A rental firm lends aircraft by the week to crews who patrol power lines, forests and coasts and film from the air. The crews have no runway, often only a clearing, and they are rarely gentle. The firm needs an electric fixed-wing drone that takes off and lands vertically and carries a day and thermal camera. It must travel in an estate car. Broken outer modules must be changed on site with hand tools, and batteries without any.

The maker is a drone builder with 40 people. It mills, turns, laser-cuts, bends, forms sheet, routs and assembles in house. Its suppliers offer composite laminating, moulding in plastic and rubber, casting, extrusion, plastic and metal printing, carbon profiles, circuit boards and cable sets.

| Subject | Target or limit |
|---|---|
| Volume | 150 a year |
| Span | 3.2 m nominal; the hangar bay takes 3.3 m |
| Take-off mass | under 25 kg (operating class) |
| Payload | 1 kg |
| Cruise endurance | 2.5 h, plus take-off and landing |
| Cruise power | 650 W |
| Battery | 44.4 V nominal (the firm's chargers) |
| Patrol and dash speed | 65 and 90 km/h at least |
| Wind at take-off and landing | 7 m/s from any side |
| Flight load | 3 g |
| Touchdown | 0.8 m/s on all feet, undamaged |
| Camera view | all round, horizon to straight down |
| Longest packed piece | 1.5 m |
| Weather | -15 to 40 °C, full sun, showers |
| Cost of airframe, without batteries, drives and electronics | €4,000 |

---

Positions are in mm: x along the span, y aft from the wing's root leading edge, z up from the ground. Loads use a design mass of 23 kg, or 226 N.

## Design decisions

**1. Wing for distance, rotors for the clearing.** Hovering on four 559 mm rotors takes about 4 kW: 2.2 kW ideal at 55% overall efficiency. A plain multicopter would need 10 kWh for 2.5 h. At 257 Wh/kg that is 39 kg of battery, so it fails on mass. Tilting rotors would save part of the 2 kg that four fixed lift drives weigh, but they put loaded pivots into a rental machine. I choose four fixed lift rotors and one pusher.

**2. Energy.** Two six-cell packs in series give 44.4 V and 2 × 22.2 V × 52 Ah = 2,309 Wh. Cruise takes 650 W × 2.5 h = 1,625 Wh. With a fifth of the charge kept back, 220 Wh remain, about 3 min of hover. At 75 km/h, 650 W at 58% overall efficiency allows about 18 N of drag, a lift-to-drag ratio near 13. With four stopped rotors in the wind that is tight.

**3. Booms place the rotors and hold the tail.** Booms at x ±544 carry rotors at y -285 and 632. Their middle, y 173.5, is the intended centre of gravity, so all four share the hover equally. An inverted V-tail joins the boom ends behind and above the pusher's disc. A tail on the pod would stand in the pusher's way.

The rear discs would reach some 4 mm over the wing's full trailing edge, and pass only about 8 mm above it at rest. The edge is therefore cut back in an arc, up to 10 mm deep, that runs 6 mm outside the blades' tips. The slot this opens between the skins, 2.4 mm at most, is closed with filled glue before the foam is poured. The pylons' tails stay under the discs, about 13 mm below the tips.

Each boom is a 25 × 22 carbon tube. Peak thrust is about 107 N (57 N in hover × 3/1.6 N m of torque). At 397 mm that gives 42 N m at the front wing saddle, or 68 MPa. The 9 mm cable hole behind it, at y 250, raises this to about 90 MPa.

**4. Yaw in a crosswind.** At 7 m/s the tail catches about 30 Pa × 0.1 m² at 0.92 m, or 2.8 N m. Rotor drag gives 0.028 N m of yaw per newton of thrust difference. With 30% of the thrust (68 N) that is only 1.9 N m. Leaning each rotor 4° outward adds 0.032 N m per newton, so 4.1 N m is available for 0.2% of the lift.

**5. Three-piece wing on carbon tubes.** The wing has 0.88 m² and parts at x ±577. A 25 × 21 joiner slides 200 mm into the centre spar, and one M4 screw locks each panel.

At 3 g the highest spar stress is not at the pod, where a liner doubles the tube. It is at x 376, between liner and joiner, where the 28 × 25.2 tube stands alone: 135 N m (242 N of lift at 0.56 m) gives 183 MPa. Carbon laminate takes some 570 MPa in compression even as plain fabric, three times that.

**6. Formed skins instead of laminate.** Sandwich laminate would be lighter. But there are 19 skins, and at some two hours of lay-up each that is 38 h per aircraft. At €50 an hour that is about half of the €4,000 aim, which rules it out. Skins are vacuum-formed ABS, 0.9 to 1.5 mm thick, over laser-cut plywood. Poured rigid foam backs the thin skins of wing and tail.

ABS moves up to 3.6 mm per metre against carbon. Each boom's shells are therefore fixed at one former, y 330, and slide elsewhere. The front end, 680 mm away, moves 2.45 mm; the room is 2.5 mm. That leaves nothing for tolerances, so the openings round the motor saddles must grow. Outer panels are fixed at the root and slide on their tubes beyond it.

**7. Legs that spring.** Each bow is a 34 × 5 strip of 7075-T6. The rear feet carry 6.5 kg each. In the softest case, with the bow free to bend between its screws, each foot gives 5.1 N/mm. At 0.8 m/s it then rises 43 mm under 220 N. At the screw holes, 220 N × 194 mm, from the foot to the end of the bar inside the belly, on a 25 × 5 net section gives about 410 MPa, against a yield near 500. A 4 mm strip could rise 71 mm and put the pusher on the ground, since its blades stand 64 mm up.

**8. Batteries leave through the nose.** The packs weigh 9 kg and lie ahead of the centre of gravity, balancing tail and pusher. They slide forward up a 4.5° slope, over the camera's well, and lift out through the nose once its hatch, held by two slide latches, is off. Strap and belt close by hook and loop, and the plugs latch by hand.

**9. Torque at each axis**

| Axis | Needs | Has |
|---|---|---|
| Lift rotor | 1.6 N m in hover (840 W at 5,000 rpm) | 1.8 rated, 3 peak |
| Pusher | 1.0 N m in cruise (530 W at 5,000 rpm) | 1.5 rated, 2.5 peak |
| Aileron | 0.23 N m (383 Pa × 0.036 m² × 55 mm × 0.3) | 0.5 rated, 1.4 peak |
| Ruddervator | 0.10 N m, same way | 0.4 rated, 1.05 peak |
| Camera pan | about 0.01 N m to reach 90°/s in 0.1 s | 0.1 rated |
| Camera tilt | under 0.01 N m, as a brass weight balances the ball | 0.05 rated |

All motors drive directly; only the servos have gears. Each lift motor and the pusher run on two ball bearings.

**10. Current and cables.** Hover draws 90 A, and all five motors at their peak 252 A. Battery leads are therefore 6 AWG, with a 300 A fuse and contactor. 8 AWG goes to each wing plug and 12 AWG to the controllers. Lift controllers sit on fan-cooled sinks in the centre wing, outside the rotors' wash. Boom and panel plugs mate as the modules go on. A switch under the left wing tip opens the contactor and stops all five drives. In the belly it would lie between the rotors; here it is 0.77 m outside the nearest disc. It has one contact for run and one for stop, and a loose plug on the way gives neither. In flight the contactor then stays closed; on the ground it doesn't close, and the autopilot starts no motor. The stop command from the ground works without the switch.

If a pack drops out, a backup battery of 14.8 V and 0.65 Ah (9.6 Wh, 75 g) keeps autopilot and servos alive, so that the aircraft can still glide down. All four servos stalled take 65 W, radio and camera 20 W, autopilot and receiver 5 W: about 100 W with the converters' losses, for 5.8 min. A glide from 120 m at 75 km/h and a ratio of 13 takes 75 s, so half the charge is enough in the cold. The autopilot switches the backup in at take-off and out after landing; on the ground a pulled battery plug still cuts every rail. A diode in the packs' feed keeps the backup's charge from the drives. The supply board charges it from the packs, above 0 °C only, and the autopilot takes off only once it is charged.

## Making

- **Skins:** vacuum-formed. Pod and boom walls lean 5 in 100 to leave the mould; openings are routed or drilled afterwards.
- **Frames, ribs, webs, floor:** birch plywood, laser-cut.
- **Boxes, lips, fairings, camera housings:** PA12 powder printing. At 150 a year moulds for so many shapes would not pay.
- **Leg bows:** laser-cut and bent, with inside radii of at least seven thicknesses because the alloy is hard.
- **Tail couplings, firewall, lock pins, bushes:** turned 6061-T6.
- **Motor plates, leg bars, turret plates:** laser-cut aluminium; the wing beams are sawn from bar.
- **Saddles and boom ribs:** milled plate.
- **Lift coolers:** sawn from a finned extrusion.
- **Control surfaces:** routed cedar.
- **Bought:** carbon tubes, motors, propellers, servos, packs, controllers, autopilot, radio, cameras, connectors.

## Assembly and service

1. Bond leg bars and keels into the hull and screw on the legs. Fit frames, the floor with its boards, the camera well and turret.
2. Fit the avionics tray, wing beams and seam strips. Close the pod with both decks, then slide in the pusher from aft and fit the nose cap.
3. Lay ribs, tubes and conduits in the lower wing and tail skins, close them, and pour the foam in a jig. Draw the leads through afterwards.
4. Screw the centre wing to the pod with four M5 screws. Hang each boom on two more.
5. Slide in the panels, lock them, and screw on the tail's two collars.
6. Fit propellers, lid and rear cover. Batteries go in last.

On site, a panel comes off with one screw and a leg bow with four. A boom needs two screws, once the tail is off.

## Check against the brief

The safe hover distance, the buyer's answer on the camera's view aft and the changes and sums called for in this text are still missing, and hold up the release of the model below.

| Target | Verdict |
|---|---|
| 150 a year | not shown: the working hours per aircraft must be added up against the shop's; the coolers' extruded profile may have to be bought for some years ahead |
| Span | met: 3.2 m, and some 6 mm more in hot sun, for a bay of 3.3 m |
| Mass | to be tested; 23 kg is planned, but the pieces add up nearer 24 kg, and the loads must be reckoned again with the weighed mass |
| Payload | to be tested; the turret fitted weighs about 0.7 kg, and its mounting is planned for 1 kg |
| 2.5 h, 650 W | to be tested; depends on the lift-to-drag ratio of 13, and on the packs' capacity at -15 °C, which their maker must state |
| 44.4 V | met: 2 × 22.2 V in series |
| 65 and 90 km/h | to be tested; drag is worked out at 75, control loads at 90; drag and thrust at 90 are still to be worked out |
| 7 m/s wind | to be tested; 4.1 N m against 2.8 from the tail alone, to which the pod's and booms' share must be added |
| 3 g | to be tested; the spars see 183 MPa, but joints and glue lines are not worked out |
| Touchdown | to be tested; by calculation the bows stay below yield, and about 15 mm stays under the pusher |
| Camera view | missed aft, where the legs cross the picture; clear elsewhere. Folding legs would add mass and leave the pusher in view: would the buyer accept turning the aircraft to look aft? |
| Packed length | met: the pod is longest, 1.28 m with probe and shaft. That all pieces fit an estate car together isn't shown; a packing plan has to be drawn |
| Weather | to be tested, in showers and at both ends of the temperature range; the motors' windings are only varnished, and their maker must say whether they stand rain. Below 0 °C a flat backup battery can't be charged and so bars take-off; it needs a heater |
| Modules and batteries | met for modules, with hand tools, and for the flight batteries, with none; missed for the backup battery, which is glued in and charged in place: it must get a holder that opens by hand |
| Cost | not costed; formed skins, plywood and printing serve it, but parts and hours must be priced |

**Weak spots.** Losing one lift motor or one pack in hover loses the aircraft. Doubling the lift drives would add 2 kg and break the 25 kg limit, so the crew must command take-off and landing from outside the ground it could fall on; that distance has to be worked out. The pod's shells are bonded, so a crushed pod is replaced whole. A landing on one foot can bend a bow.

design.py (build123d, millimetres) builds the pieces and their assembly, and ends with product, the parts list, where each made piece names the folder of its shop programs. Its other words: bodies: what moves as one, the first standing still; joins: how the copies of a body hold; joints: a tree, each at 0 in the pose drawn; stops: copies that meet at the end of a range; loops: pins that close a linkage; cables: drawn only; order: each copy with the way it comes from, and how far; show: about six seconds of the product at work; yearly: how many are made in a year; spec: the ratings, loads, sizes and flows of such a product; drives: what moves each axis; tools: tool points with their payload; balances: it walks, flies, swims or balances. Part 1 of 6:

FILE: design.py
"""Electric lift-plus-cruise VTOL drone, 3.2 m span. x runs along the span to the aircraft's left, y aft from the wing's root, z up from the floor."""
import math
from bisect import bisect
from functools import cache
from itertools import accumulate

from build123d import *


# The spars carry 3.5 g alone. Bonded to the core, the skins wrinkle only from 20 MPa; 35 K of warming and 3.5 g together give them 12.
# From -20 to 55 C, ABS moves 3.6 mm a metre against carbon: boom shells and outer panels are fast to their tubes at one seat, and slide at the others.
HULL_WALL, DECK_WALL, BOOM_WALL, SKIN = 1.5, 1.3, 1.0, 0.9
FRAME_T, RIB_T, JOINER_RIB_T = 3, 2, 6  # aircraft plywood
BOND, RIM_GAP = 0.1, 0.08  # glue line, and half of that between two formed halves
SEAT = 0.3  # play of a round seat in plywood or sintered nylon
HEAD_GAP = 0.05  # paint under a screw's head
SEAM = 0.8  # gap round hatches and covers
STRIP_LAP, STRIP_T = 9, 1.2  # strips behind the pod's seam
STRIP_SPANS = {"nose": (-468, -228), "bay": (-214, -2), "rear": (350, 611)}
DRAFT = 0.05  # lean of formed walls
M3_CLEAR, M4_CLEAR, M5_CLEAR, M3_SINK = 3.4, 4.5, 5.5, 6.72

# Pod
NOSE_Y, HULL_FRONT, HULL_END, BELLY_Z = -494, -482, 648, 172
FRONT_CHINE = (0, 344, 12.3)  # y and z of a point, and the rise in degrees
REAR_CHINE = (341, 344, -9.2)
HULL_ROWS = [  # y, half width, half width of the flat belly, keel, top of the bilge, fullness
    (-494, 8, 0, 230, 236, 2), (-488, 18, 0, 223, 237, 2), (-478, 29, 0, 216, 239, 2), (-453, 50, 0, 202, 244, 2),
    (-415, 75, 0, 189, 252, 2.1), (-368, 97, 0, 180, 262, 2.3), (-311, 113, 10, 174, 272, 2.6),
    (-244, 123, 30, BELLY_Z, 280, 2.9), (-171, 129, 50, BELLY_Z, 288, 3.1), (-100, 132, 62, BELLY_Z, 292, 3.2),
    (0, 133, 64, BELLY_Z, 295, 3.2), (260, 133, 64, BELLY_Z, 295, 3.2), (341, 124, 61, BELLY_Z, 295, 3.1),
    (395, 110, 54, BELLY_Z, 294, 3), (480, 86, 18, 193, 293, 2.7), (570, 61, 0, 227, 292, 2.3), (670, 32, 0, 263, 290, 2)]
FRONT_DECK_ROWS = [  # y, crown, fullness across, fullness up
    (-494, 242, 2, 1.3), (-488, 249, 2, 1.3), (-478, 258, 2, 1.3), (-453, 278, 2, 1.3), (-415, 305, 2.1, 1.3), (-368, 331, 2.2, 1.25),
    (-311, 356, 2.2, 1.2), (-244, 376, 2.2, 1.15), (-171, 386, 2.2, 1.1), (-100, 388, 2.3, 1.1), (-40, 383, 2.4, 1.2),
    (0, 378, 2.7, 1.9), (36, 374, 3, 3)]
REAR_DECK_ROWS = [(255, 362, 2.6, 1), (300, 363, 2.6, 1), (341, 365, 2.5, 1.1), (400, 363, 2.4, 1.2), (480, 356, 2.3, 1.4), (570, 343, 2.2, 1.6), (670, 324, 2, 1.9)]
HATCH_PLANE, HATCH_LENGTH = (-400, 292, 9.4), 356
COVER_PLANE, COVER_LENGTH = (400, 347, -5.3), 150
LIP_T, LIP_UNDER_DECK, LIP_UNDER_HATCH, LIP_AT_SCREWS = 1.6, 8, 7, 24
TONGUE_W, TONGUE_REACH = 30, 5
SEAL_W, SEAL_T, WASHER_T = 4.5, 1, 0.5
LAP, LAP_T, LAP_GAP, LAP_END = 5.5, 1.2, 1.1, 332  # the rear deck's ledge under the wing's top skin: reach, thickness, room for its seal, and y of its ends
HATCH_LATCH, BOLT_X, BOLT_D, BOLT_TRAVEL = (76, -75), -3.5, 4, 10  # x, y on the left; the bolt lies inboard in its case
HATCH_LATCH_SCREWS, BOLT_KNOB_Y, BOLT_SLOT = [(-4.5, 10), (5, 10), (5, -6)], -6, 4.6
COVER_SCREWS = [(62, 414), (30, 538)]  # x, y on the left
BUTTON_L, BUTTON_W, BUTTON_T = 20, 9, 4
INLET = (-226, -104, 214, 292, 7)  # left flank: y from and to, z from and to, height
PUSHER_COOLER_AT, PUSHER_COOLER, PUSHER_COOLER_SCREWS = (212, 260), (108, 60, 3), (49, 25)  # right flank: y and z of its middle
FLANK_WINDOW, SEAT_BOSS_D = (172, 248, 239, 281), 7  # behind the cooler: y from and to, z from and to
AIR_HOLES, AIR_HOLE_D = [(361, 251), (412, 245)], 6  # y, z on both flanks
DRAIN_YS, DRAIN_D = (-130, 20, 180, 320), 4  # one in each bay
VENT_RIM, VENT_HOLE = 9, 40
NOSE_SCREWS = [(-272, 258), (-338, 226), (-342, 210), (-292, 200)]  # y, z on both flanks
CLEAT_YS, CLEAT_SCREW_Z, CLEAT_L = (190, 240), 202, 12
PITOT_Z, PITOT_D, PITOT_TIP, PITOT_L = 236, 5, -556, 86
WHIP_Y, WHIP_LEAN, FRONT_GNSS_Y, REAR_GNSS_Y, ROD_Y = -450, 10, -9, 574, 560
SMA_D, SMA_HOLE, ANTENNA_HOLE = 6.35, 6.5, 14  # SMA, 1/4-36 UNS
FOOT_BOND = 0.27  # glue line under an antenna's foot, where the formed crown stays thick

# Inside the pod
LEG_BAR, KEEL_L, KEELS = (100, 32, 12), 98, [(36, -192), (44, 256)]  # the bars and keels fill the room under the floor; a keel's x and front
FLOOR_Z, FLOOR_HALF = BELLY_Z + HULL_WALL + BOND + LEG_BAR[2], 89
TRAY_Z, TRAY_HALF, TRAY_YS, TRAY_SCREW_YS = 311, 108, (123, 240), (158, 234)
RAIL_X, RAIL = 98, (10, 10)
WING_BOLTS = [(60, 116, 334), (118, 247, 338)]  # x, y, top of the beam
BEAM, BEAM_HALF, BEAM_SCREW_X = 12, 128, 110
FRAMES = {  # front face, half width and sill of the opening
    "nose": (-362, 50, 240), "bay": (-195, 92, 217.5), "leg": (-62, 92, FLOOR_Z),
    "front wing": (WING_BOLTS[0][1] - BEAM / 2 - FRAME_T, 92, FLOOR_Z), "rear wing": (WING_BOLTS[1][1] + BEAM / 2, 92, FLOOR_Z), "rear": (386, 70, 262)}
LOOM_HOLE, LOOM_PITCH = (107, 276, 18), 25  # x, z and diameter, in the frames' posts; a second one lies below
LOOM_NOTCH = (109, 318, 7)  # half width, z and height, under the front beam
PACK_W, PACK_L, PACK_H, PACK_SOCKETS, PACK_PIN = 88, 225, 116, (14, 70), (7, 12)  # sockets: from the middle, and height; their pins' diameter and length
PACK_COLLAR, PACK_PLUG, LATCH_BARB = (14, 8, 4.5), (19, 36), 0.6  # each socket's collar: diameter, length, end of its groove; a plug's diameter and length
PACK_END, PACK_SLOPE, RUNNER_XS, RUNNER_FRONT, RUNNER_HEEL = 159, 4.5, (12, 77), -125, 1.5  # the packs slide out forward, up this slope
STRAP_Y, STRAP_W, STRAP_T, BELT_Z, BELT_X = -38, 25, 1.2, 226, 103
STOP_HALF, STOP_H, STOP_TAB = 80, 24, (45, 24)  # tab: x and width
CUSHION, CUSHION_GAP, TOP_CUSHION_Y = (120, 12, 6), 5, 158  # the packs squeeze it by a third
FUSE, CONTACTOR = (26, 19, 60), (32, 38, 56)
MAIN_PLUG_Y, MAIN_PLUG_SIZE, CRADLE_WALL = -114, (19, 40, 30), 4
POWER_BOARD = (130, 74, 209, [(x, y) for x in (36, -36) for y in (30, -30)])  # width, length, y, holes
SUPPLY_BOARD = (124, 76, 297, [(x, -33) for x in (57, 0, -57)])  # its rear edge lies in a clip
BOARD_CLIP = (100, 7, 2.5)  # length, width, depth of its slot
POWER_PADS = {  # plus and minus on the power board
    "battery": ((0, 3), (0, 23)), "left wing": ((55, -28), (55, -12)), "right wing": ((-55, -28), (-55, -12)), "pusher": ((-55, 10), (-55, 25))}
SENSE_PLUG = (20, 29)
SUPPLY_PLUGS = {name: (x, -30) for name, x in (("feed", 33), ("right servos", -46), ("right autopilot", -24), ("radio", -10), ("turret", 10), ("left autopilot", 20), ("left servos", 46))}
BOARD_T, STANDOFF_H = 2, 8
RADIO, RADIO_EARS, RADIO_EAR_T = (84, 54, 20), (49, 18), 3
RECEIVER = (70, 30, 12, (30, 10))  # x, y, height, holes
PUSHER_ESC = (70, 36, 13)
AUTOPILOT = (44, 70, 22)
RADIO_Y, RECEIVER_Y, AUTOPILOT_Y, MOUNT_T = -160, 142, 198, 6
REAR_LOOM = (62, 226, 26)  # x, z and diameter, in the rear frame
WING_PLUG = (55, 198, 20, 56, 12)  # x, y, width, length, height of each half
BACKUP, BACKUP_Y = (58, 31, 30), 362  # on the floor, behind the supply board

LEG_YS, LEG_W, LEG_T = (-78, 370), 34, 5
LEG_TOP_HALF, LEG_SLOPE, LEG_FOOT_RISE, LEG_FOOT_L = 92, 51, 20, 6
LEG_KNEE_R, LEG_HEEL_R = 40, 35  # hard 7075 wants seven thicknesses
LEG_SCREWS, LEG_CHAMFER = (40, 8), 0.4

# Wing
CHORD_Z, ROOT_X, SEAM_X, PANEL_GAP, TIP_X = 345, 134, 577, 0.5, 1530
WING_PLAN = [(0, 0, 340), (ROOT_X, 0, 340), (SEAM_X, 65, 357), (TIP_X, 190, 404),  # x, leading edge, trailing edge
             (1548, 201, 405), (1565, 222, 406), (1580, 252, 406), (1592, 298, 407), (1600, 366, 407)]
WING_TOP = ([(0, 0), (0.005, 0.014), (0.02, 0.03), (0.06, 0.055), (0.13, 0.08), (0.22, 0.096), (0.35, 0.102), (0.5, 0.093), (0.6, 0.08)], 0.68, 0.205)
WING_BOTTOM = ([(0, 0), (0.005, 0.01), (0.02, 0.018), (0.06, 0.026), (0.13, 0.03), (0.22, 0.029)], 0.3, 0.038)  # the nose; then straight from there on, at that slope
EDGE_T = 0.9  # half the trailing edge
HUMP, HUMP_CHORD = 8, 0.26
FRONT_NOTCH_Y, REAR_NOTCH = 26, (124, 71)  # rear: half width and depth
LID_FRONT, LID_REAR, LID_HALVES, LID_T = 103, 246, (89, 104), 2
LID_HINGE_X, LID_LATCH, LID_OPEN = 51, (55, 254), 154.8  # open, it leans on the front satellite antenna
LID_SILL, LID_SEAL, ROOF_T = 6, (0.7, 4.7), 4.5  # the seal from and to, inside the lid's edge
LATCH, LATCH_REACH, LATCH_RAMP = (24, 10, 3.2), 14, (2.5, 0.9)  # the ramp's run and rise
LATCH_SHOULDER, LATCH_WASHER = (4, 4), (6, 4.1, 1)  # the screw seats on its shoulder, and the rubber washer presses the latch on the skin
SPAR_Y, SPAR_Z, SPAR_D, JOINER_D, JOINER_BORE, JOINER_REACH = 141, 9, 28, 25, 21, 200
SPAR_BORE, LINER_HALF = JOINER_D + 0.2, 375  # a length of the joiners' tube lines the spar between them
OUTER_SPAR = (170, 4.3, 21, 18, 1403)  # y at the root, sweep, diameter, bore, end
SLEEVE_PLAY, SLEEVE_WALL, SLEEVE_ROOM = 0.2, 0.4, 4  # the outer spar and the joiner slide in capped sleeves, with room at their ends
CENTRE_RIBS, OUTER_RIBS = (270, 408, 508, SEAM_X - RIB_T), (SEAM_X + PANEL_GAP, 610, 770, 875, 1015, 1125, 1260, 1398)
CENTRE_WEB_Y, BOX_HALF, BOX_WALL = 298, 137, 2.5
LOCK_PIN, INCIDENCE_PIN, PIN_REACH = (205, 10), (258, 8), (22, 38)  # y and diameter; length in the centre wing and in the panel
LOCK_GROOVE, LOCK_OFFSET, LOCK_STUB, PIN_FLOAT = (5, 4.5), 5, 7, 1  # the screw passes through the groove beside the pin's axis; the stub's shoulder sets its depth
LOCK_BLOCK, PANEL_PLUG = (553, SEAM_X - RIB_T, 195, 270), (234, 18, 9)
BUSH_D, BUSH_FLANGE, BUSH_STACK, BOSS_D = 10, (13, 7.5), 32, 16  # one stack from head to thread, so that all eight screws are M5x40
CONDUIT_D, POWER_CONDUIT_D, CONDUIT_WALL, POUR_D = 11, 16, 0.5, 6  # tubes that stay in the foam, and its way through the ribs
POWER_CONDUITS, SIGNAL_CONDUIT, TIP_CONDUIT = [(190, 12), (216, 12)], (165, 16), (296, 6)  # y and z, the last at the tip
COOLER_AT, COOLER_COVER, COOLER_SCREWS = (340, 209), (104, 66, 2), (45, 28.5)
COOLER, COOLER_WALL, COOLER_FINS = (100, 48, 16), 2, (14, 1, 3)  # length, width without its feet, height; count, thickness and pitch of the fins
FAN, FAN_SCREWS, FAN_POCKET, FAN_LEAD = (40, 10), (16, 16), (41, 43.4, 13.5), (18, 6)  # the last: y and diameter of its lead's hole
COOLER_SLOT, INLET_SLOTS, OUTLET_SLOTS = 3, (-15, -10, -5, 0, 5, 10, 15), (37.5, 42.5, 47.5)
COOLER_HOOD, HOOD_WALL = [(-32, 27.5), (16, 27.5), (32, 23)], 1  # its roof, as y and z
LIFT_ESC, LIFT_ESC_SPOTS = (48, 26, 11), [(-25, -11), (25, 1)]  # staggered, so that the leads of each pass the other
BAY_OPENING = (80, 160, 236)  # in the lower skin, over the autopilot
AILERON = (878, TIP_X, 64, 46, 1090, 20)  # from and to, chord at both, horn, throw
LIGHT_AT, LIGHT_D = (1541, 226), 10
SWITCH_AT, SWITCH_D, SWITCH_L, TIP_WALL = (1545, 296), 12, 18, 2.2  # under the left tip, in line with its conduit
EDGE_TRIM = (547.5, 572)  # x and diameter of the arc that keeps the trailing edge 6 outside the rear rotors' tips
SPIGOT_L = 8

# Control linkages
HINGE_GAP, HINGE_W, HINGE_T = 1, 18, 0.5
PIN_D, HORN_HOLE, PIN_DROP, HORN_Y, ROD_L, ARM_T = 2, 2.2, 12, 8, 60, 2
SERVO = (35.5, 30, 10)  # thin wing servo
SERVO_AXIS_Z, SERVO_MID_X, SERVO_MID_Y, SERVO_LUG_Y = 7, -18, -8, 18.5
SERVO_COVER, SERVO_SCREWS = (56, 48, 1), (24.5, 20.5)
SERVO_BOX, SERVO_BOX_WALL, SERVO_BOX_HOLE_Z = (37.5, 29.5, 18), 0.8, 10.5  # half its length and width inside, and its height in the wing
SERVO_PLUG = (-9, 3, -17, 8, 3)  # x from and to, y, width, thickness

# Booms
BOOM_X, BOOM_Z, ROTOR_YS = 544, 312, (-285, 632)  # the wing's trailing edge is trimmed round the rear rotors
CANT = 4  # each lift axis leans outward, so that its thrust adds to its drag torque in yaw
BOOM_ROWS = [  # y, half width, height, depth, fullness of the top
    (-350, 9, 5, 5, 2), (-344, 22, 12, 10, 2.2), (-332, 33, 19, 15, 2.8), (-312, 41, 22.5, 17, 3.6), (-285, 43, 22.5, 17, 4), (-255, 39, 22.5, 17, 3.6),
    (-225, 29, 22.5, 17, 2.8), (-190, 23, 21, 17, 2.4), (-150, 22, 20, 17, 2.3), (440, 22, 20, 17, 2.3), (500, 23, 21, 17, 2.4), (560, 29, 22.5, 17, 2.8),
    (600, 39, 22.5, 17, 3.6), (632, 43, 22.5, 17, 4), (664, 39, 22.5, 17, 3.6), (700, 27, 21, 17, 2.6), (740, 20, 18.5, 17, 2.1), (785, 17.5, 17.2, 17, 2), (808, 17.2, 17.2, 17, 2)]
BOOM_END = BOOM_ROWS[-1][0]
BOOM_TUBE = (25, 22, -322, 822)  # diameter, bore, from, to
FORMER_YS, SADDLE_R = (-130, 20, 330, 420), 14.6
FAST_FORMER, SHELL_SLIDE = 2, 2.5  # the one former that is bonded to the tube, and the room that the shells have to slide each way
BOOM_BOLT_YS, SADDLE_TOPS, WING_SADDLE_T, MOTOR_SADDLE_T = (112, 281), (26, 22), 12, 7
SADDLE_PIN, SADDLE_PIN_HOLE, BOOM_STRIP = (2, 4), 2.1, (9, 0.5, -335, 780)  # strip: width, thickness, from, to
SPIGOT_SCREW_Y, SLEEVE_SCREW_Y = 815, 889
PYLON_ROWS = [(24, 13, 19), (40, 18, 24), (55, 20, 31), (72, 20.5, 40), (100, 20.5, 44), (310, 20.5, 44), (345, 20, 37), (362, 19, 31), (380, 16, 24), (398, 12, 19)]
PYLON_ENDS, PYLON_RIM = (33, 388), 1  # y of its ends, and the thickness of its rim on the boom
BOOM_PLUG, BOOM_PLUG_BODY, MOTOR_PLUG = (190, 14, 40, 12), 19, (12.9, 9)  # y, width, length, height of the socket; diameter and length of each half
BOOM_RIB, BOOM_PLUG_TOP, TAIL_LEAD_Y, TAIL_LEAD_HOLE = (16, 100, 296), 15, 250, 9
PLATE, PLATE_Z, PLATE_SCREWS, LEAD_HOLE = (68, 76, 3), 24, (21, 32), (23, 13)
BOOM_VENT = (13, 5, 30)  # radii of the teardrop's ends, and their distance

# Lift drives and pusher
MOTOR_D, MOTOR_H, MOTOR_PCD, HUB_PCD, HUB_H, MOTOR_SHAFT = 70, 27, 32, 23, 12, 8
ROTOR_ANGLES = (38, -34, -42, 48)  # front left, front right, rear left, rear right
BLADE_PIVOT = 23
LIFT_BLADE = [  # radius, chord, thickness, pitch angle, sweep, droop
    (31, 17, 6, 0, 0, 0), (42, 23, 6, 10, 0, 0), (60, 42, 6, 19, 0, 0), (85, 55, 5.5, 19, 0, 0), (115, 53, 5, 15, 0, 0), (160, 42, 4, 11, 0, 0),
    (215, 31, 3, 8, 0, 0), (252, 25, 2.5, 7, 0, 0), (267, 20, 2.2, 7, 2, 2), (275, 12, 2, 6, 6, 7), (279.5, 6, 1.6, 6, 9, 12)]
PUSHER_Z, FIREWALL_T, PUSHER_D, PUSHER_L, PUSHER_PCD, PUSHER_HUB_H, PUSHER_ANGLE = 293, 3, 63, 51, 30, 14, 10
PUSHER_VENTS = (10, 10, 3)  # count, width and height of the slots round its foot
FIREWALL_CUP, RING_FRONT, RING_WALL, RING_SHOULDER = (61, 48.5, 16), 612, 2.4, 1.3  # the cup's diameter, bore and length
FIREWALL_SCREW_Y, FIREWALL_SCREW_R, FIREWALL_SCREW_ANGLES = 638, 37.5, (-60, 0, 60)  # sunk in the cone's underside, at these angles from the keel
PUSHER_BLADE = [(8, 16, 11, 10, 0, 0), (26, 18, 9, 28, 0, 0), (50, 27, 7, 36, 0, 0), (85, 37, 5.5, 29, 0, 0), (125, 37, 4.5, 21, 0, 0),
                (170, 29, 3.2, 16, 0, 0), (205, 20, 2.4, 13, 0, 0), (222, 13, 1.8, 12, 1, 0), (228.5, 6, 1.2, 12, 3, 0)]

# Tail
COUPLING_Y, COUPLING_THREAD, COUPLING_PITCH, NUT_D = 862, 36, 1.5, 43
TAIL_TUBE = (30, 27, COUPLING_Y + 4, 1110)
KNEE_X, TAIL_SLOPE, TAIL_CHORD, TAIL_TOP_LE, TAIL_FOOT_LE = 97, 31, 195, 1051, 1035
TAIL_RUN = (BOOM_X - KNEE_X) / math.cos(math.radians(TAIL_SLOPE))
KNEE_Z = BOOM_Z + (BOOM_X - KNEE_X) * math.tan(math.radians(TAIL_SLOPE))
TAIL_FOIL = ([(0, 0), (0.005, 0.011), (0.02, 0.022), (0.06, 0.037), (0.13, 0.049), (0.23, 0.055)], 0.3, 0.075)
TAIL_SKIN = (18, 494)  # along the panel from the knee; the printed ends leave seams there
TAIL_END_RIBS, TAIL_RIBS = (28, 482), (150, 265, 365)
TAIL_SPAR = (46, 12, 10, 2, 504)  # spar: from the leading edge, diameter, bore, from, to
RUDDER = (31, 481, 45, 45, 332, 25)
SOCKET_ROWS = [(1028, 17), (1130, 17), (1170, 14.5), (1205, 9.5), (1226, 4.5), (1234, 1.5)]
TAIL_LOCK_AT, TAIL_LOCK_KNOB, TAIL_DRAIN = (-9, 1114), (9, 10), (3.5, 1127, 1147)  # the drain's width, and y from and to
TAIL_JOINER, TAIL_DOWEL_Y, TAIL_TONGUE, TONGUE_PLAY = (10, 100), 1170, (18, 14, 6), 0.5  # the tongue's reach, width and thickness
TAIL_CONDUIT = 84  # from the leading edge
TAIL_PLUG_D = 18

# Camera turret
BALL_AT, BALL_R, BALL_HALF, FACE_Y = (0, -268, 116), 52, 33, -28
CHEEK_X, ARM_WALL, NECK_R, NECK_Z, NECK_T = 33.6, 3.4, 45, 54, 4
WELL_HOLE, WELL_WALL, DAMPER_R, DAMPER_H = 124, 1.8, 44, 14
WELL_R = WELL_HOLE / 2 - 2 * BOND
PAN_MOTOR, TILT_MOTOR = (42, 22, 13, 26), (35, 14, 0, 12)  # diameter, height, bore, screw circle
TURRET_PLATE_T, DUCT, DUCT_W = 2, 2.6, 7
GYRO, TURRET_CONTROLLER, TURRET_CONTROLLER_AT = (16, 16, 4), (30, 30, 5), (-30, 26)
ROOF_R, ROOF_SCREW_R, ROOF_LEDGE, ROOF_HOLE, CONTROLLER_SCREWS = 59, 54.5, (53, 2.5), 24, [(10, 10), (-10, -10)]  # the ledge's inner radius and thickness
DAY_LENS, HEAT_LENS = (10, 35, -43.5), (-22, 24, -38)  # z, diameter and y of the window
FACE_SCREW = (-22, 16)
DAY_CAMERA, HEAT_CAMERA = (28, 40), (21, -2)  # width and y of the back
TRIM_WEIGHT, TRIM_Y = (14, 26), 35  # it balances the ball about the tilt axis


# ---------------------------------------------------------------- places
def at(point, z_dir=(0, 0, 1), x_dir=None):
    """A place with that origin and axis."""
    z = Vector(z_dir).normalized()
    x = Vector(x_dir or ((1, 0, 0) if abs(z.X) < 0.9 else (0, 1, 0)))
    return Plane(Vector(point), x - z * x.dot(z), z)


def within(frame, point=(0, 0, 0), z_dir=(0, 0, 1), x_dir=None):
    """The same, given in another frame."""
    return Plane(frame.location * at(point, z_dir, x_dir).location)


def across(v):
    return Vector(-v.X, v.Y, v.Z)


def both(place):
    """Left and right place of a piece that is even in its own x, or has a mirrored twin."""
    return [place, Plane(across(place.origin), -across(place.x_dir), across(place.z_dir))]


def flipped(place, thickness=0):
    """Left and right place of a piece that is turned over for the other side."""
    return [place, Plane(across(place.origin + place.z_dir * thickness), across(place.x_dir), -across(place.z_dir))]


def corners(x, y):
    return [(x, y), (-x, y), (-x, -y), (x, -y)]


def circle_of(diameter, count=4, start=45):
    return [(diameter / 2 * math.cos(a), diameter / 2 * math.sin(a)) for a in (math.radians(start + 360 * k / count) for k in range(count))]


def sloped(y, z, angle):
    return Plane((0, y, z), (1, 0, 0), (0, -math.sin(math.radians(angle)), math.cos(math.radians(angle))))


def level_of(y0, z0, angle):
    return lambda y: z0 + (y - y0) * math.tan(math.radians(angle))


def steps(a, b, count):
    return [a + (b - a) * k / count for k in range(count + 1)]


def local(frame, shape):
    return shape.moved(frame.location.inverse())


# ---------------------------------------------------------------- plain solids
def block(x0, x1, y0, y1, z0, z1):
    return Solid.make_box(x1 - x0, y1 - y0, z1 - z0, Plane((x0, y0, z0)))


def peg(place, diameter, z0, z1):
    return Solid.make_cylinder(diameter / 2, z1 - z0, place.offset(z0))


def prism(face, z0=-200, z1=600):
    return Solid.extrude(face.moved(Location((0, 0, z0))), Vector(0, 0, z1 - z0))


def spline(points):
    return Edge.make_spline([Vector(p) for p in points], parameters=list(range(len(points))))


def ring(*runs):
    """A closed wire through runs of points: each run is a spline, and straight lines join them."""
    runs = [[Vector(p) for p in run] for run in runs]
    edges = []
    for run, following in zip(runs, runs[1:] + runs[:1]):
        if len(run) > 1:
            edges.append(spline(run))
        if (run[-1] - following[0]).length > 1e-6:
            edges.append(Edge.make_line(run[-1], following[0]))
    return Wire(edges)


def patch(*runs):
    face = Face(ring(*runs))
    return face if face.normal_at().Z > 0 else -face


def outline(*points):
    return patch(*([p] for p in points))


def disc(x, y, diameter):
    return Face(Wire.make_circle(diameter / 2, Plane((x, y, 0))))


def window(x0, x1, y0, y1, radius=2):
    face = outline((x0, y0), (x1, y0), (x1, y1), (x0, y1))
    return face.fillet_2d(radius, face.vertices())


# ---------------------------------------------------------------- faired surfaces
def row_at(rows, y):
    """The row at y, on curves that pass through the given rows and never overshoot them."""
    k = min(max(bisect([r[0] for r in rows], y) - 1, 0), len(rows) - 2)

    def slope(j, i):
        p, q = ((rows[n + 1][i] - rows[n][i]) / (rows[n + 1][0] - rows[n][0]) for n in (max(j - 1, 0), min(j, len(rows) - 2)))
        return 2 * p * q / (p + q) if p * q > 0 else 0

    a, b = rows[k], rows[k + 1]
    h = b[0] - a[0]
    t = (y - a[0]) / h
    return [(1 + 2 * t) * (1 - t) ** 2 * a[i] + t * (1 - t) ** 2 * h * slope(k, i) + t * t * (3 - 2 * t) * b[i] + t * t * (t - 1) * h * slope(k + 1, i) for i in range(1, len(a))]


def pick(points, index):
    k = min(int(index), len(points) - 2)
    return points[k] + (points[k + 1] - points[k]) * (index - k)


def crossing(values, level):
    """Where rising values last pass that level, as an index with its fraction."""
    k = max(i for i in range(len(values) - 1) if values[i] <= level < values[i + 1])
    return k + (level - values[k]) / (values[k + 1] - values[k])


def evenly(points, count):
    run = [0, *accumulate(abs(b - a) for a, b in zip(points, points[1:]))]
    return [pick(points, crossing(run, s)) for s in steps(0, run[-1], count)[:-1]] + [points[-1]]


def quarter(half, high, across_power, up_power, flat=0):
    """A quarter section from its widest line to its middle, as x + i height. Powers of 2 give an ellipse, higher ones a fuller corner."""
    points = [complex(flat + (half - flat) * math.cos(t) ** (2 / across_power), high * math.sin(t) ** (2 / up_power)) for t in steps(0, math.pi / 2, 400)[:-1]]
    return evenly([*points, complex(flat, high), complex(0, high)], 120)


def leaning(points, foot):
    """The quarter with its draft, standing on foot, and run on past its rim."""
    points = [complex(p.real - DRAFT * p.imag * p.real / points[0].real, p.imag + foot) for p in points]
    return [points[0] + (points[0] - points[1]) / abs(points[0] - points[1]) * 40, *points]


class Fairing:
    """A surface along y, the same left and right, which arches up (way 1) or down (way -1) from a rim."""

    def __init__(self, section, way, rim):
        self.section, self.way, self.rim = cache(section), way, rim

    def half(self, y, depth):
        here, before, behind = (self.section(y + d) for d in (0, -0.25, 0.25))
        ends = [here[0], *here, -here[-2].conjugate()]
        inward = [1j * (b - a) / abs(b - a) for a, b in zip(ends, ends[2:])]
        rates = [2 * ((b - a) * n.conjugate()).real for a, b, n in zip(before, behind, inward)]
        rates[0] = rates[1]
        return [p + n * depth * math.hypot(1, rate) for p, n, rate in zip(here, inward, rates)]

    def arch(self, y, depth=0, level=None, count=16):
        """Points across at y, that deep under the surface, from the level on the left to the level on the right."""
        points = self.half(y, depth)
        start = crossing([p.imag for p in points], self.way * (level or self.rim)(y))
        left = [Vector(p.real, y, self.way * p.imag) for p in evenly([pick(points, start), *points[int(start) + 1:]], count)]
        return left + [across(p) for p in left[-2::-1]]

    def point(self, y, x=None, z=None, depth=0):
        points = self.half(y, depth)
        index = crossing([p.imag for p in points], self.way * z) if x is None else crossing([-p.real for p in points], -max(abs(x), 1e-3))
        p = pick(points, index)
        return Vector(p.real if x is None else x, y, self.way * p.imag)

    def spot(self, y, x=None, z=None):
        """The place on the surface there, its axis pointing out."""
        here = self.point(y, x, z)
        along = self.point(y + 1, x, z) - self.point(y - 1, x, z)
        round_it = self.point(y, z=z + 1) - self.point(y, z=z - 1) if x is None else self.point(y, x + 1) - self.point(y, x - 1)
        normal = along.cross(round_it)
        return at(here, normal if normal.dot(Vector(here.X, 0, 20 * self.way)) > 0 else -normal)

    def solid(self, ys, depth=0, level=None):
        return Solid.make_loft([ring(self.arch(y, depth, level)) for y in ys])

    def shell(self, ys, outer, inner, level=None):
        return Solid.make_loft([ring(self.arch(y, outer, level), self.arch(y, inner, level)[::-1]) for y in ys])

    def wedge(self, ys, half_width, depth):
        """The room round the crown, between two cuts that stand square to the surface and pass x = half_width(y) at that depth."""
        def section(y):
            index = crossing([-p.real for p in self.half(y, depth)], -half_width(y))
            under, over = (pick(self.half(y, depth + reach), index) for reach in (5, -5))
            left = [Vector(p.real, y, self.way * p.imag) for p in (under, over, over + 100j)]
            return ring(*([p] for p in left + [across(p) for p in left[::-1]]))
        return Solid.make_loft([section(y) for y in ys])


front_chine, rear_chine = level_of(*FRONT_CHINE), level_of(*REAR_CHINE)


def chine(y):
    return min(front_chine(y), FRONT_CHINE[1] + 4, max(rear_chine(y), 0) if y > FRONT_NOTCH_Y else 999)


def hull_section(y):
    half, flat, keel, bilge, power = row_at(HULL_ROWS, y)
    flank = [complex(half, -z) for z in steps(chine(y) + 30, bilge, 10)[:-1]]
    points = flank + [p - 1j * bilge for p in quarter(half, bilge - keel, power, power, flat)]
    return [complex(p.real - DRAFT * (chine(y) + p.imag) * p.real / half, p.imag) for p in points]


def deck_section(rows, rim):
    def section(y):
        crown, across_power, up_power = row_at(rows, y)
        return leaning(quarter(row_at(HULL_ROWS, y)[0], crown - rim(y), across_power, up_power), rim(y))
    return section


def boom_section(way):
    def section(y):
        half, high, deep, power = row_at(BOOM_ROWS, y)
        return leaning(quarter(half, high, power, power) if way > 0 else quarter(half, deep, 2.2, 2.2), 0)
    return section


def pylon_section(y):
    half, high = row_at(PYLON_ROWS, y)
    return leaning(quarter(half, high, 4, 4), 0)


HULL = Fairing(hull_section, -1, lambda y: chine(y) + 8)
FRONT_DECK = Fairing(deck_section(FRONT_DECK_ROWS, front_chine), 1, front_chine)
REAR_DECK = Fairing(deck_section(REAR_DECK_ROWS, rear_chine), 1, rear_chine)
BOOM_TOP, BOOM_BOTTOM = (Fairing(boom_section(way), way, lambda y: 0) for way in (1, -1))
PYLON = Fairing(pylon_section, 1, lambda y: 4)
NOSE_YS = [-488, -484, -479, -472, -463, -452, -438, -422]
HULL_YS = NOSE_YS + steps(-404, 320, 33) + steps(332, 416, 7) + steps(436, 668, 13)
FRONT_DECK_YS = NOSE_YS + steps(-404, -64, 17) + steps(-48, 35, 8)
REAR_DECK_YS = [260, 268, *steps(280, 668, 23)]
BOOM_YS = [-350, -347, -343, -338, -331, -322, -311, *steps(-298, -140, 10), -115, -80, *steps(-30, 350, 6), 395, 430, *steps(458, BOOM_END, 22)]


class Panel:
    """An aerofoil surface: x along its span, y along its chord, z from its chord plane. way is 1 for the top and -1 for the underside."""

    def __init__(self, plan, top, bottom, flap, hump=0):
        self.plan, self.foils, self.flap, self.hump = plan, {1: top, -1: bottom}, flap, hump
        self.line = cache(self.line)

    def edges(self, x):
        k = min(max(bisect([r[0] for r in self.plan], abs(x)) - 1, 0), len(self.plan) - 2)
        a, b = self.plan[k], self.plan[k + 1]
        return [p + (q - p) * (abs(x) - a[0]) / (b[0] - a[0]) for p, q in zip(a[1:], b[1:])]

    def hinge_y(self, x):
        x0, x1, chord0, chord1 = self.flap[:4]
        return self.edges(x)[1] - chord0 - (chord1 - chord0) * (x - x0) / (x1 - x0)

    def line(self, x, way, depth):
        """The section as y + i height, that deep under the surface, run on past both edges."""
        (front, rear), (nose, straight, slope) = self.edges(x), self.foils[way]
        rows = [(math.sqrt(a), b) for a, b in nose + [(f, slope * (1 - f)) for f in (straight, straight + 0.1)]]
        hump = self.hump * max(1 - (abs(x) / ROOT_X) ** 3, 0) * (way > 0)
        points = []
        for u in steps(0, 1, 144):
            f = u * u
            high = (rear - front) * (row_at(rows, u)[0] if f < straight else slope * (1 - f)) + EDGE_T * min(u / 0.4, 1)
            points.append(complex(front + f * (rear - front), high + hump * 1.2 * min(u / 0.2, 1) * max(1 - (f / HUMP_CHORD) ** 2, 0) ** 2))
        points = [points[0] - complex(4 * DRAFT, 4), *points, *(points[-1] + complex(run, -slope * run) for run in steps(4, 80, 19))]
        ends = [points[0], *points, points[-1]]
        return [p - 1j * depth * (b - a) / abs(b - a) for p, a, b in zip(points, ends, ends[2:])]

    def height(self, x, y, way, depth=0):
        points = self.line(x, way, depth)
        return way * pick(points, crossing([p.real for p in points], y)).imag

    def run(self, x, way, depth=0, level=0, end=None):
        """Points from the nose, at that level, back to y = end or to where the section sinks to the level again."""
        points = self.line(x, way, depth)
        first = crossing([p.imag for p in points[:60]], level)
        last = crossing([p.real for p in points], end) if end else crossing([-p.imag for p in points], -level)
        return [Vector(x, p.real, way * p.imag) for p in (pick(points, k) for k in steps(first, last, 24))]

    def loop(self, x, depth=0, end=None):
        top, bottom = (self.run(x, way, depth, 0, end or self.edges(x)[1]) for way in (1, -1))
        top[0] = bottom[0] = max(top[0], bottom[0], key=lambda p: p.Y)
        return ring(top, bottom[::-1])

    def lofted(self, xs, section):
        """Straight between the stations, and humped over the pod."""
        counts = [13 if (self.hump if a < 0 < b else b - a > 100) else 1 for a, b in zip(xs, xs[1:])]
        bays = [Solid.make_loft([section(x) for x in steps(a, b, count)], count == 1) for a, b, count in zip(xs, xs[1:], counts)]
        return bays[0].fuse(*bays[1:], glue=True) if bays[1:] else bays[0]

    def skin(self, xs, way):
        """It ends just short of the chord plane, for the glue."""
        return self.lofted(xs, lambda x: ring(self.run(x, way, 0, RIM_GAP, self.edges(x)[1]), [Vector(x, self.edges(x)[1], way * RIM_GAP)], self.run(x, way, SKIN, RIM_GAP)[::-1]))

    def room(self, xs, way, depth, drop, level=0, end=None):
        """All that lies between one surface, that deep, and a plane beyond the chord."""
        def section(x):
            run = self.run(x, way, depth, level, end and end(x))
            return ring(run, [Vector(x, run[-1].Y + 2 * DRAFT * drop, -way * drop)], [Vector(x, run[0].Y - 2 * DRAFT * drop, -way * drop)])
        return self.lofted(xs, section)

    def inside(self, xs, y, way):
        """The height at which something that fills the panel between those stations is bonded to a skin."""
        return way * min(way * self.height(x, y, way, SKIN + BOND) for x in xs)

    def rib(self, xs, y0, y1):
        ys = [y0 + (y1 - y0) * u ** 1.7 for u in steps(0, 1, 20)]
        return patch([(y, self.inside(xs, y, 1)) for y in ys], [(y, self.inside(xs, y, -1)) for y in ys[::-1]])

    def seat(self, x, y, way, heading=0):
        """The place on a straight part of the surface: z is up, and x runs along the span, rising in y by heading."""
        point = lambda dx, dy: Vector(x + dx, y + dy, self.height(x + dx, y + dy, way))
        along = point(3, 3 * heading) - point(-3, -3 * heading)
        return at(point(0, 0), along.cross(point(0, 3) - point(0, -3)), along)

    def hinge_seat(self, way):
        x = self.flap[4]
        return self.seat(x, self.hinge_y(x), way, self.hinge_y(x + 1) - self.hinge_y(x))


WING = Panel(WING_PLAN, WING_TOP, WING_BOTTOM, AILERON, HUMP)
TAIL = Panel([(0, TAIL_TOP_LE, TAIL_TOP_LE + TAIL_CHORD), (TAIL_RUN, TAIL_FOOT_LE, TAIL_FOOT_LE + TAIL_CHORD)], TAIL_FOIL, TAIL_FOIL, RUDDER)
CENTRE_XS, OUTER_XS = (-SEAM_X, -ROOT_X, ROOT_X, SEAM_X), (SEAM_X + PANEL_GAP, TIP_X)

WING_FRAME = at((0, 0, CHORD_Z))
TAIL_FRAME = Plane(Pos(KNEE_X, 0, KNEE_Z) * Rot(0, TAIL_SLOPE, 0))
BOOM_FRAME = at((BOOM_X, 0, BOOM_Z))
BALL_FRAME = at(BALL_AT)
FRONT_FRAME, REAR_FRAME, HATCH_FRAME, COVER_FRAME = (sloped(*p) for p in (FRONT_CHINE, REAR_CHINE, HATCH_PLANE, COVER_PLANE))
AFT, FORWARD, UP, DOWN, LEFT, RIGHT = (0, 1, 0), (0, -1, 0), (0, 0, 1), (0, 0, -1), (1, 0, 0), (-1, 0, 0)
SUB, KEEP = Mode.SUBTRACT, Mode.INTERSECT
BASE = (Align.CENTER, Align.CENTER, Align.MIN)


def placed(frame, place):
    return Plane(frame.location * place.location)


def upright(y, z=0):
    """The place of a frame that is drawn in x and z, and is thick from y forward."""
    return at((0, y, z), FORWARD, LEFT)


def plate(face, thickness, holes=()):
    with BuildPart() as part:
        with BuildSketch():
            add(face)
            for hole in holes:
                add(hole, mode=SUB)
        extrude(amount=thickness)
    return part.part


def turned(profile):
    """A piece revolved about z from corners given as radius and height."""
    with BuildPart() as part:
        with BuildSketch(Plane.XZ):
            add(outline(*profile))
        revolve(axis=Axis.Z)
    return part.part


def tube(diameter, bore, length):
    with BuildPart() as part:
        with BuildSketch():
            Circle(diameter / 2)
            Circle(bore / 2, mode=SUB)
        extrude(amount=length)
    return part.part


def conduit(diameter, ends):
    return tube(diameter, diameter - 2 * CONDUIT_WALL, math.dist(*ends))


def heading(ends):
    """The place at the first of two points, with its axis toward the second."""
    return at(ends[0], Vector(ends[1]) - Vector(ends[0]))


def handed(left, side):
    with BuildPart() as part:
        add(left if side > 0 else left.mirror(Plane.YZ))
    return part.part


# ---------------------------------------------------------------- pod shells
SADDLE_FRONT, SADDLE_CORNER = FRONT_NOTCH_Y - 1.5, 3


def saddle_z(y):
    return CHORD_Z + WING.height(ROOT_X, y, -1) - SEAM


@cache
def hull_side():
    """The hull from the side, as y and z: the front chine, the wing's saddle and the rear chine."""
    rear, under = REAR_CHINE[0], lambda rim, y: [(y, rim(y) - BOND)]
    face = patch([(HULL_FRONT, 150)], [(HULL_END, 150)], under(rear_chine, HULL_END), under(rear_chine, rear + 3),
                 [(y, saddle_z(y)) for y in steps(rear - 10, SADDLE_FRONT, 20)], under(front_chine, SADDLE_FRONT), under(front_chine, HULL_FRONT))
    return face.fillet_2d(SADDLE_CORNER, [face.vertices().sort_by_distance((SADDLE_FRONT, saddle_z(SADDLE_FRONT), 0))[0]])


def vent_screws(vent):
    y0, y1, z0, z1, _ = vent
    return [HULL.spot(y, z=z) for y in (y0 + 5, y1 - 5) for z in (z0 + 5, z1 - 5)]


def grille_screws():
    return vent_screws(INLET)


@cache
def pusher_cooler_seat():
    """The cooler's inner face, 1 off the right flank; z points out."""
    y, z = PUSHER_COOLER_AT
    low, high = (across(HULL.point(y, z=z + s * PUSHER_COOLER[1] / 2)) for s in (-1, 1))
    return at(across(HULL.point(y, z=z)), (high - low).cross(Vector(AFT)), AFT).offset(1)


def pusher_cooler_screws():
    return [within(pusher_cooler_seat(), (x, y, 0)) for x, y in corners(*PUSHER_COOLER_SCREWS)]


def flank_window():
    return window(*FLANK_WINDOW, 4)


def vent_holes(vent):
    y0, y1, z0, z1, _ = vent
    return [HULL.spot(y0 + (y1 - y0) * f, z=(z0 + z1) / 2) for f in (0.29, 0.71)]


def nose_screws():
    return [p for y, z in NOSE_SCREWS for p in both(HULL.spot(y, z=z))]


def cleat_screws():
    return [p for y in CLEAT_YS for p in both(HULL.spot(y, z=CLEAT_SCREW_Z))]


def leg_screws():
    return [at((x, y + dy, BELLY_Z), DOWN) for y in LEG_YS for x, dy in corners(*LEG_SCREWS)]


def firewall_screws():
    """The seat of each head; z points away from the pusher's axis."""
    return [at((0, FIREWALL_SCREW_Y, PUSHER_Z), (math.sin(a), 0, -math.cos(a))).offset(FIREWALL_SCREW_R) for a in map(math.radians, FIREWALL_SCREW_ANGLES)]


def firewall_ports():
    """Where those screws pass the hull."""
    arch = HULL.arch(FIREWALL_SCREW_Y, HULL_WALL / 2, rear_chine, 40)
    turns = [math.degrees(math.atan2(-p.X, PUSHER_Z - p.Z)) for p in arch]
    spots = [pick(arch, crossing(turns, angle)) for angle in FIREWALL_SCREW_ANGLES]
    return [at(p, HULL.spot(p.Y, p.X).z_dir) for p in spots]


def hull_holes():
    """Each hole in the hull: its place on the outside, its diameter, and how far the wall lies before and behind that place."""
    return [(at(HULL.point(BALL_AT[1], 0), DOWN), WELL_HOLE, 24), (HULL.spot(ROD_Y, 0), ANTENNA_HOLE, 5),
            *((p, VENT_HOLE, 6) for p in vent_holes(INLET)), *((p, SEAT_BOSS_D + 1, 6) for p in pusher_cooler_screws()), *((p, M4_CLEAR, 4) for p in leg_screws()),
            *((p, AIR_HOLE_D, 4) for y, z in AIR_HOLES for p in both(HULL.spot(y, z=z))), *((at((0, y, BELLY_Z), DOWN), DRAIN_D, 4) for y in DRAIN_YS),
            *((p, 3.2, 4) for p in nose_screws() + cleat_screws()), *((p, 2.5, 4) for p in grille_screws()), *((p, 7, 4) for p in firewall_ports())]


def make_hull():
    with BuildPart() as part:
        add(HULL.shell(HULL_YS, 0, HULL_WALL))
        add(prism(hull_side(), -200, 200).moved(Plane.YZ.location), mode=KEEP)
        add([peg(p, d, -reach, reach) for p, d, reach in hull_holes()], mode=SUB)
        add(prism(flank_window(), -200, -100).moved(Plane.YZ.location), mode=SUB)
    return part.part


def make_seam_strip(name, side):
    """Bonded inside the hull's rim first, it guides the deck down and laps their seam"""
    y0, y1 = STRIP_SPANS[name]
    deck, frame = (REAR_DECK, REAR_FRAME) if y0 > 0 else (FRONT_DECK, FRONT_FRAME)

    def flank(y, depth, drop):
        arch = deck.arch(y, DECK_WALL + depth, lambda y: deck.rim(y) - drop, 60)
        pitch = (arch[1] - arch[0]).length
        below = [HULL.point(y, z=deck.rim(y) - down, depth=HULL_WALL + depth) for down in (STRIP_LAP, drop + 0.8)]
        return [[p] for p in below + [pick(arch, s / pitch) for s in steps(0, STRIP_LAP, 3)]]

    with BuildPart() as part:
        add(local(frame, Solid.make_loft([ring(*flank(y, 2 * BOND, 0.2), *flank(y, 2 * BOND + STRIP_T, 0.2 + STRIP_T)[::-1]) for y in steps(y0, y1, 24)])))
    return handed(part.part, side)


def seen_in(frame, points):
    return [(p.X, p.Y) for p in (frame.to_local_coords(Vector(q)) for q in points)]

def hatch_outline(deck, frame, plane, front, rear, margin):
    """A hatch's edge on its deck, seen square to the deck's rim: from front to rear along the hatch's own plane, and wider by margin."""
    hatch, level = sloped(*plane), level_of(*plane)

    def end(along):
        y = hatch.from_local_coords((0, along, 0)).Y
        half, points = deck.point(y, z=level(y)).X + margin, []
        for x in steps(half, 0, 4):
            for _ in range(4):
                point = deck.point(y, x)
                y += along - hatch.to_local_coords(point).Y
            points.append(point)
        return points + [across(p) for p in points[-2::-1]]

    first, last = end(front), end(rear)
    side = [first[0], *(deck.point(y, deck.point(y, z=level(y)).X + margin) for y in steps(first[0].Y, last[0].Y, 12)[1:-1]), last[0]]
    return patch(*(seen_in(frame, run) for run in (side, last, [across(p) for p in side[::-1]], first[::-1])))


def antenna_hole(deck, frame, y):
    return disc(*seen_in(frame, [deck.point(y, 0)])[0], ANTENNA_HOLE)


DECK_FRONT = (HULL_FRONT - FRONT_CHINE[0]) / math.cos(math.radians(FRONT_CHINE[2]))
DECK_END = (HULL_END - REAR_CHINE[0]) / math.cos(math.radians(REAR_CHINE[2]))


@cache
def front_deck_cuts():
    edge = seen_in(FRONT_FRAME, FRONT_DECK.arch(FRONT_NOTCH_Y - SEAM, 0, None, 8))
    (x, y), far = edge[0], edge[0][1] + 25
    return [hatch_outline(FRONT_DECK, FRONT_FRAME, HATCH_PLANE, -SEAM, HATCH_LENGTH + SEAM, SEAM), patch([(x + 9, far)], [(x + 9, y)], edge, [(-x - 9, y)], [(-x - 9, far)]),
            *(antenna_hole(FRONT_DECK, FRONT_FRAME, y) for y in (WHIP_Y, FRONT_GNSS_Y))]


def make_front_deck():
    with BuildPart() as part:
        add(local(FRONT_FRAME, FRONT_DECK.shell([-491, *FRONT_DECK_YS], 0, DECK_WALL)))
        split(bisect_by=at((0, DECK_FRONT, 0), AFT))
        add([prism(face) for face in front_deck_cuts()], mode=SUB)
    return part.part


def rear_notch(margin):
    """The curve on which the rear deck rises out of the wing."""
    left = [(p.real, REAR_CHINE[0] + 1 - p.imag) for p in evenly(quarter(REAR_NOTCH[0] + margin, REAR_NOTCH[1] + margin, 2.5, 2.5), 10)]
    return left + [(-x, y) for x, y in left[-2::-1]]


def behind_notch(margin):
    notch, far = rear_notch(margin), WING_PLAN[0][2] + 40
    return patch([(notch[0][0], far)], notch, [(notch[-1][0], far)])


def along_notch(section):
    """A strip along the wing's notch. section(wing, deck) gives its corners from the points that lie so far into the wing, and so deep under its top or under the deck's."""
    left = evenly([p for p in (complex(q.real, REAR_CHINE[0] + 1 - q.imag) for q in quarter(*REAR_NOTCH, 2.5, 2.5)) if p.imag < LAP_END], 14)
    curve = left + [-p.conjugate() for p in left[-2::-1]]
    ends, rings = [curve[0], *curve, curve[-1]], []
    for p, a, b in zip(curve, ends, ends[2:]):
        spot = lambda reach: p + 1j * reach * (b - a) / abs(b - a)
        wing = lambda reach, depth: Vector((q := spot(reach)).real, q.imag, CHORD_Z + WING.height(q.real, q.imag, 1) - depth)
        deck = lambda reach, depth: REAR_DECK.point((q := spot(reach)).imag, q.real, depth=LIP_DEPTH) - Vector(0, 0, depth)
        rings.append(ring(*([corner] for corner in section(wing, deck))))
    with BuildPart() as part:
        add(Solid.make_loft(rings))
    return part.part


def make_deck_lip():
    """Bonded under the rear deck's edge, it reaches under the wing's top skin. The seam is so a gutter, which falls to both flanks and ends over the hull's rim"""
    floor, edge, back = SKIN + LAP_GAP, -2 * SEAM, -LIP_UNDER_DECK - 1

    def section(wing, deck):
        lowest = lambda reach, drop: min(wing(reach, floor + drop), deck(reach, 0.3 + drop), key=lambda p: p.Z)
        return [wing(LAP, floor), wing(0, floor), lowest(edge, 0), deck(edge - 0.3, 0), deck(back, 0), deck(back, LIP_T), lowest(edge - LIP_T, LAP_T), wing(0, floor + LAP_T), wing(LAP, floor + LAP_T)]

    return along_notch(section)


def make_deck_seal():
    """Foam tape on that lip, which the wing squeezes by a good quarter as it is screwed down"""
    top, bottom = SKIN + LAP_GAP - 1.5 * SEAL_T, SKIN + LAP_GAP - BOND / 2
    return along_notch(lambda wing, deck: [wing(LID_SEAL[0], top), wing(LID_SEAL[1], top), wing(LID_SEAL[1], bottom), wing(LID_SEAL[0], bottom)])


@cache
def rear_deck_cuts():
    edge = seen_in(REAR_FRAME, [REAR_DECK.point(y, x) for x, y in rear_notch(-2 * SEAM)])
    y, far = edge[0][1], -100
    return [hatch_outline(REAR_DECK, REAR_FRAME, COVER_PLANE, -SEAM, COVER_LENGTH + SEAM, SEAM), patch([(150, far)], [(150, y)], edge, [(-150, y)], [(-150, far)]),
            antenna_hole(REAR_DECK, REAR_FRAME, REAR_GNSS_Y)]


def make_rear_deck():
    with BuildPart() as part:
        add(local(REAR_FRAME, REAR_DECK.shell(REAR_DECK_YS, 0, DECK_WALL)))
        split(bisect_by=at((0, DECK_END, 0), FORWARD))
        add([prism(face) for face in rear_deck_cuts()], mode=SUB)
    return part.part


def deck_screws(deck, spots):
    return [p for x, y in spots for p in both(deck.spot(y, x))]


def hatch_ys(plane, length, margin=14):
    return steps(plane[0] - margin, plane[0] + length + margin, 24)


def hatch(deck, plane, length, holes, slots=()):
    frame = sloped(*plane)
    with BuildPart() as part:
        add(local(frame, deck.shell(hatch_ys(plane, length), 0, DECK_WALL, level_of(*plane))))
        add(block(-200, 200, 0, length, -10, 200), mode=KEEP)
        add([local(frame, peg(p, d, -4, 4)) for p, d in holes] + [prism(face) for face in slots], mode=SUB)
    return part.part


@cache
def hatch_latches():
    """Each latch lies on the plane through its three screws."""
    spot = FRONT_DECK.spot(*HATCH_LATCH[::-1])
    a, b, c = (FRONT_DECK.point(p.Y, p.X) for p in (spot.from_local_coords(xy) for xy in HATCH_LATCH_SCREWS))
    normal = (c - a).cross(b - a).normalized()
    return both(at(spot.origin - normal * (spot.origin - a).dot(normal), normal))


def hatch_latch_screws():
    return [within(seat, (s * x, y, 0)) for s, seat in zip((1, -1), hatch_latches()) for x, y in HATCH_LATCH_SCREWS]


def bolt_slots():
    """Each bolt's knob stands out through a slot."""
    ends = [hatch_latches()[0].from_local_coords((BOLT_X, y, -DECK_WALL / 2)) for y in (BOLT_KNOB_Y - BOLT_TRAVEL - 1, BOLT_KNOB_Y + 0.5)]
    spans = [seen_in(HATCH_FRAME, points) for points in (ends, [across(p) for p in ends])]
    return [SlotCenterPoint(((x0 + x1) / 2, (y0 + y1) / 2), (x1, y1), BOLT_SLOT).face() for (x0, y0), (x1, y1) in spans]


def make_nose_hatch():
    return hatch(FRONT_DECK, HATCH_PLANE, HATCH_LENGTH, [(p, 2.8) for p in hatch_latch_screws()], bolt_slots())


def make_rear_cover():
    return hatch(REAR_DECK, COVER_PLANE, COVER_LENGTH, [(p, M3_CLEAR) for p in deck_screws(REAR_DECK, COVER_SCREWS)])


LIP_DEPTH = DECK_WALL + BOND
INSERT_DEPTH = LIP_DEPTH + 0.2
SEAL_DEPTH = DECK_WALL + SEAL_T
NOSE_OPENING = (FRONT_DECK, FRONT_FRAME, HATCH_PLANE, HATCH_LENGTH)
REAR_OPENING = (REAR_DECK, REAR_FRAME, COVER_PLANE, COVER_LENGTH)


def layer(deck, frame, plane, length, outer, inner):
    return local(frame, deck.shell(hatch_ys(plane, length, 22), outer, inner))


def hatch_prism(deck, frame, plane, length, margin, front=None, rear=None):
    return prism(hatch_outline(deck, frame, plane, -(front or margin), length + (rear or margin), margin))


def hatch_wedge(deck, frame, plane, length, margin, ends, depth):
    """The room over a hatch, wider by margin at that depth and longer by ends. Its sides stand square to the steep deck, and so leave no knife edge."""
    half_width = lambda y: deck.point(y, z=level_of(*plane)(y)).X + margin
    return local(frame, deck.wedge(hatch_ys(plane, length, 20), half_width, depth)) & hatch_prism(deck, frame, plane, length, margin + 3, ends, ends)


def lip(where, screws, ledge):
    """The ledge under a hatch's seam, with a rebate for the seal and a boss for each insert"""
    deck, frame = where[:2]
    with BuildPart() as part:
        add(layer(*where, LIP_DEPTH, SEAL_DEPTH + LIP_T))
        add(hatch_wedge(*where, LIP_UNDER_DECK - 2, LIP_UNDER_DECK, LIP_DEPTH), mode=KEEP)
        add(hatch_wedge(*where, -LIP_UNDER_HATCH, -ledge, SEAL_DEPTH + LIP_T), mode=SUB)
        add(layer(*where, 0, SEAL_DEPTH) & hatch_wedge(*where, SEAM, SEAM, LIP_DEPTH), mode=SUB)
        for seat in deck_screws(deck, screws):
            add(local(frame, peg(seat, 9, -LIP_DEPTH - 8, -INSERT_DEPTH)))
            add(local(frame, peg(seat, 4, -12, 2)), mode=SUB)
    return part.part


def make_hatch_lip():
    return lip(NOSE_OPENING, [], LIP_UNDER_HATCH)


def make_cover_lip():
    return lip(REAR_OPENING, COVER_SCREWS, LIP_AT_SCREWS)


def seal(where):
    """Foam tape at its free thickness, which the shut hatch squeezes by a third"""
    with BuildPart() as part:
        add(layer(*where, SEAL_DEPTH - 1.5 * SEAL_T, SEAL_DEPTH - BOND / 2))
        add(hatch_prism(*where, -0.5), mode=KEEP)
        add(hatch_prism(*where, -SEAL_W), mode=SUB)
    return part.part


def make_hatch_seal():
    return seal(NOSE_OPENING)


def make_cover_seal():
    return seal(REAR_OPENING)


def make_hatch_tongue():
    """Bonded under the hatch behind the seal; it hooks forward under the lip"""
    ys, under = steps(HATCH_PLANE[0] - 22, HATCH_PLANE[0] + 40, 5), SEAL_DEPTH + LIP_T + BOND
    with BuildPart() as part:
        add(local(HATCH_FRAME, FRONT_DECK.shell(ys, LIP_DEPTH, under + 2)))
        add(block(-TONGUE_W / 2, TONGUE_W / 2, LIP_UNDER_HATCH - TONGUE_REACH, 30, -20, 100), mode=KEEP)
        add(local(HATCH_FRAME, FRONT_DECK.shell(ys, 0, under)) & block(-30, 30, -20, LIP_UNDER_HATCH + 2.5, -20, 100), mode=SUB)
    return part.part


LATCH_CASE_TOP, BOLT_Z = -DECK_WALL - 0.2, -SEAL_DEPTH - LIP_T - BOLT_D / 2 - 0.6


def make_hatch_latch_case(side):
    """It stands on three tapped pads under the hatch; its spring pushes the bolt aft, under the lip."""
    with BuildPart() as part:
        add(block(-7.5, 7.5, -24, 13, BOLT_Z - 3.2, LATCH_CASE_TOP - 0.6))
        add([peg(at((x, y, 0)), 4.5, BOLT_Z, LATCH_CASE_TOP) for x, y in HATCH_LATCH_SCREWS])
        add([peg(at((x, y, 0)), 2.5, BOLT_Z, 0) for x, y in HATCH_LATCH_SCREWS], mode=SUB)
        add(peg(at((BOLT_X, 0, BOLT_Z), AFT), BOLT_D + 0.1, -22, 14), mode=SUB)
        add(prism(window(BOLT_X - 1.6, BOLT_X + 1.6, BOLT_KNOB_Y - BOLT_TRAVEL - 1.55, BOLT_KNOB_Y + 1.55, 1.5), BOLT_Z, 0), mode=SUB)
    return handed(part.part, side)


def make_hatch_bolt():
    """Its bevelled tip rides over the lip as the hatch is pressed shut."""
    tip = 22
    with BuildPart() as part:
        add(peg(at((0, 0, BOLT_Z), AFT), BOLT_D, BOLT_KNOB_Y - 4, tip))
        split(bisect_by=at((0, tip, BOLT_Z + 1), (0, -1, 1.2)))
        add(peg(at((0, BOLT_KNOB_Y, 0)), 3, BOLT_Z, 4.5))
    return part.part
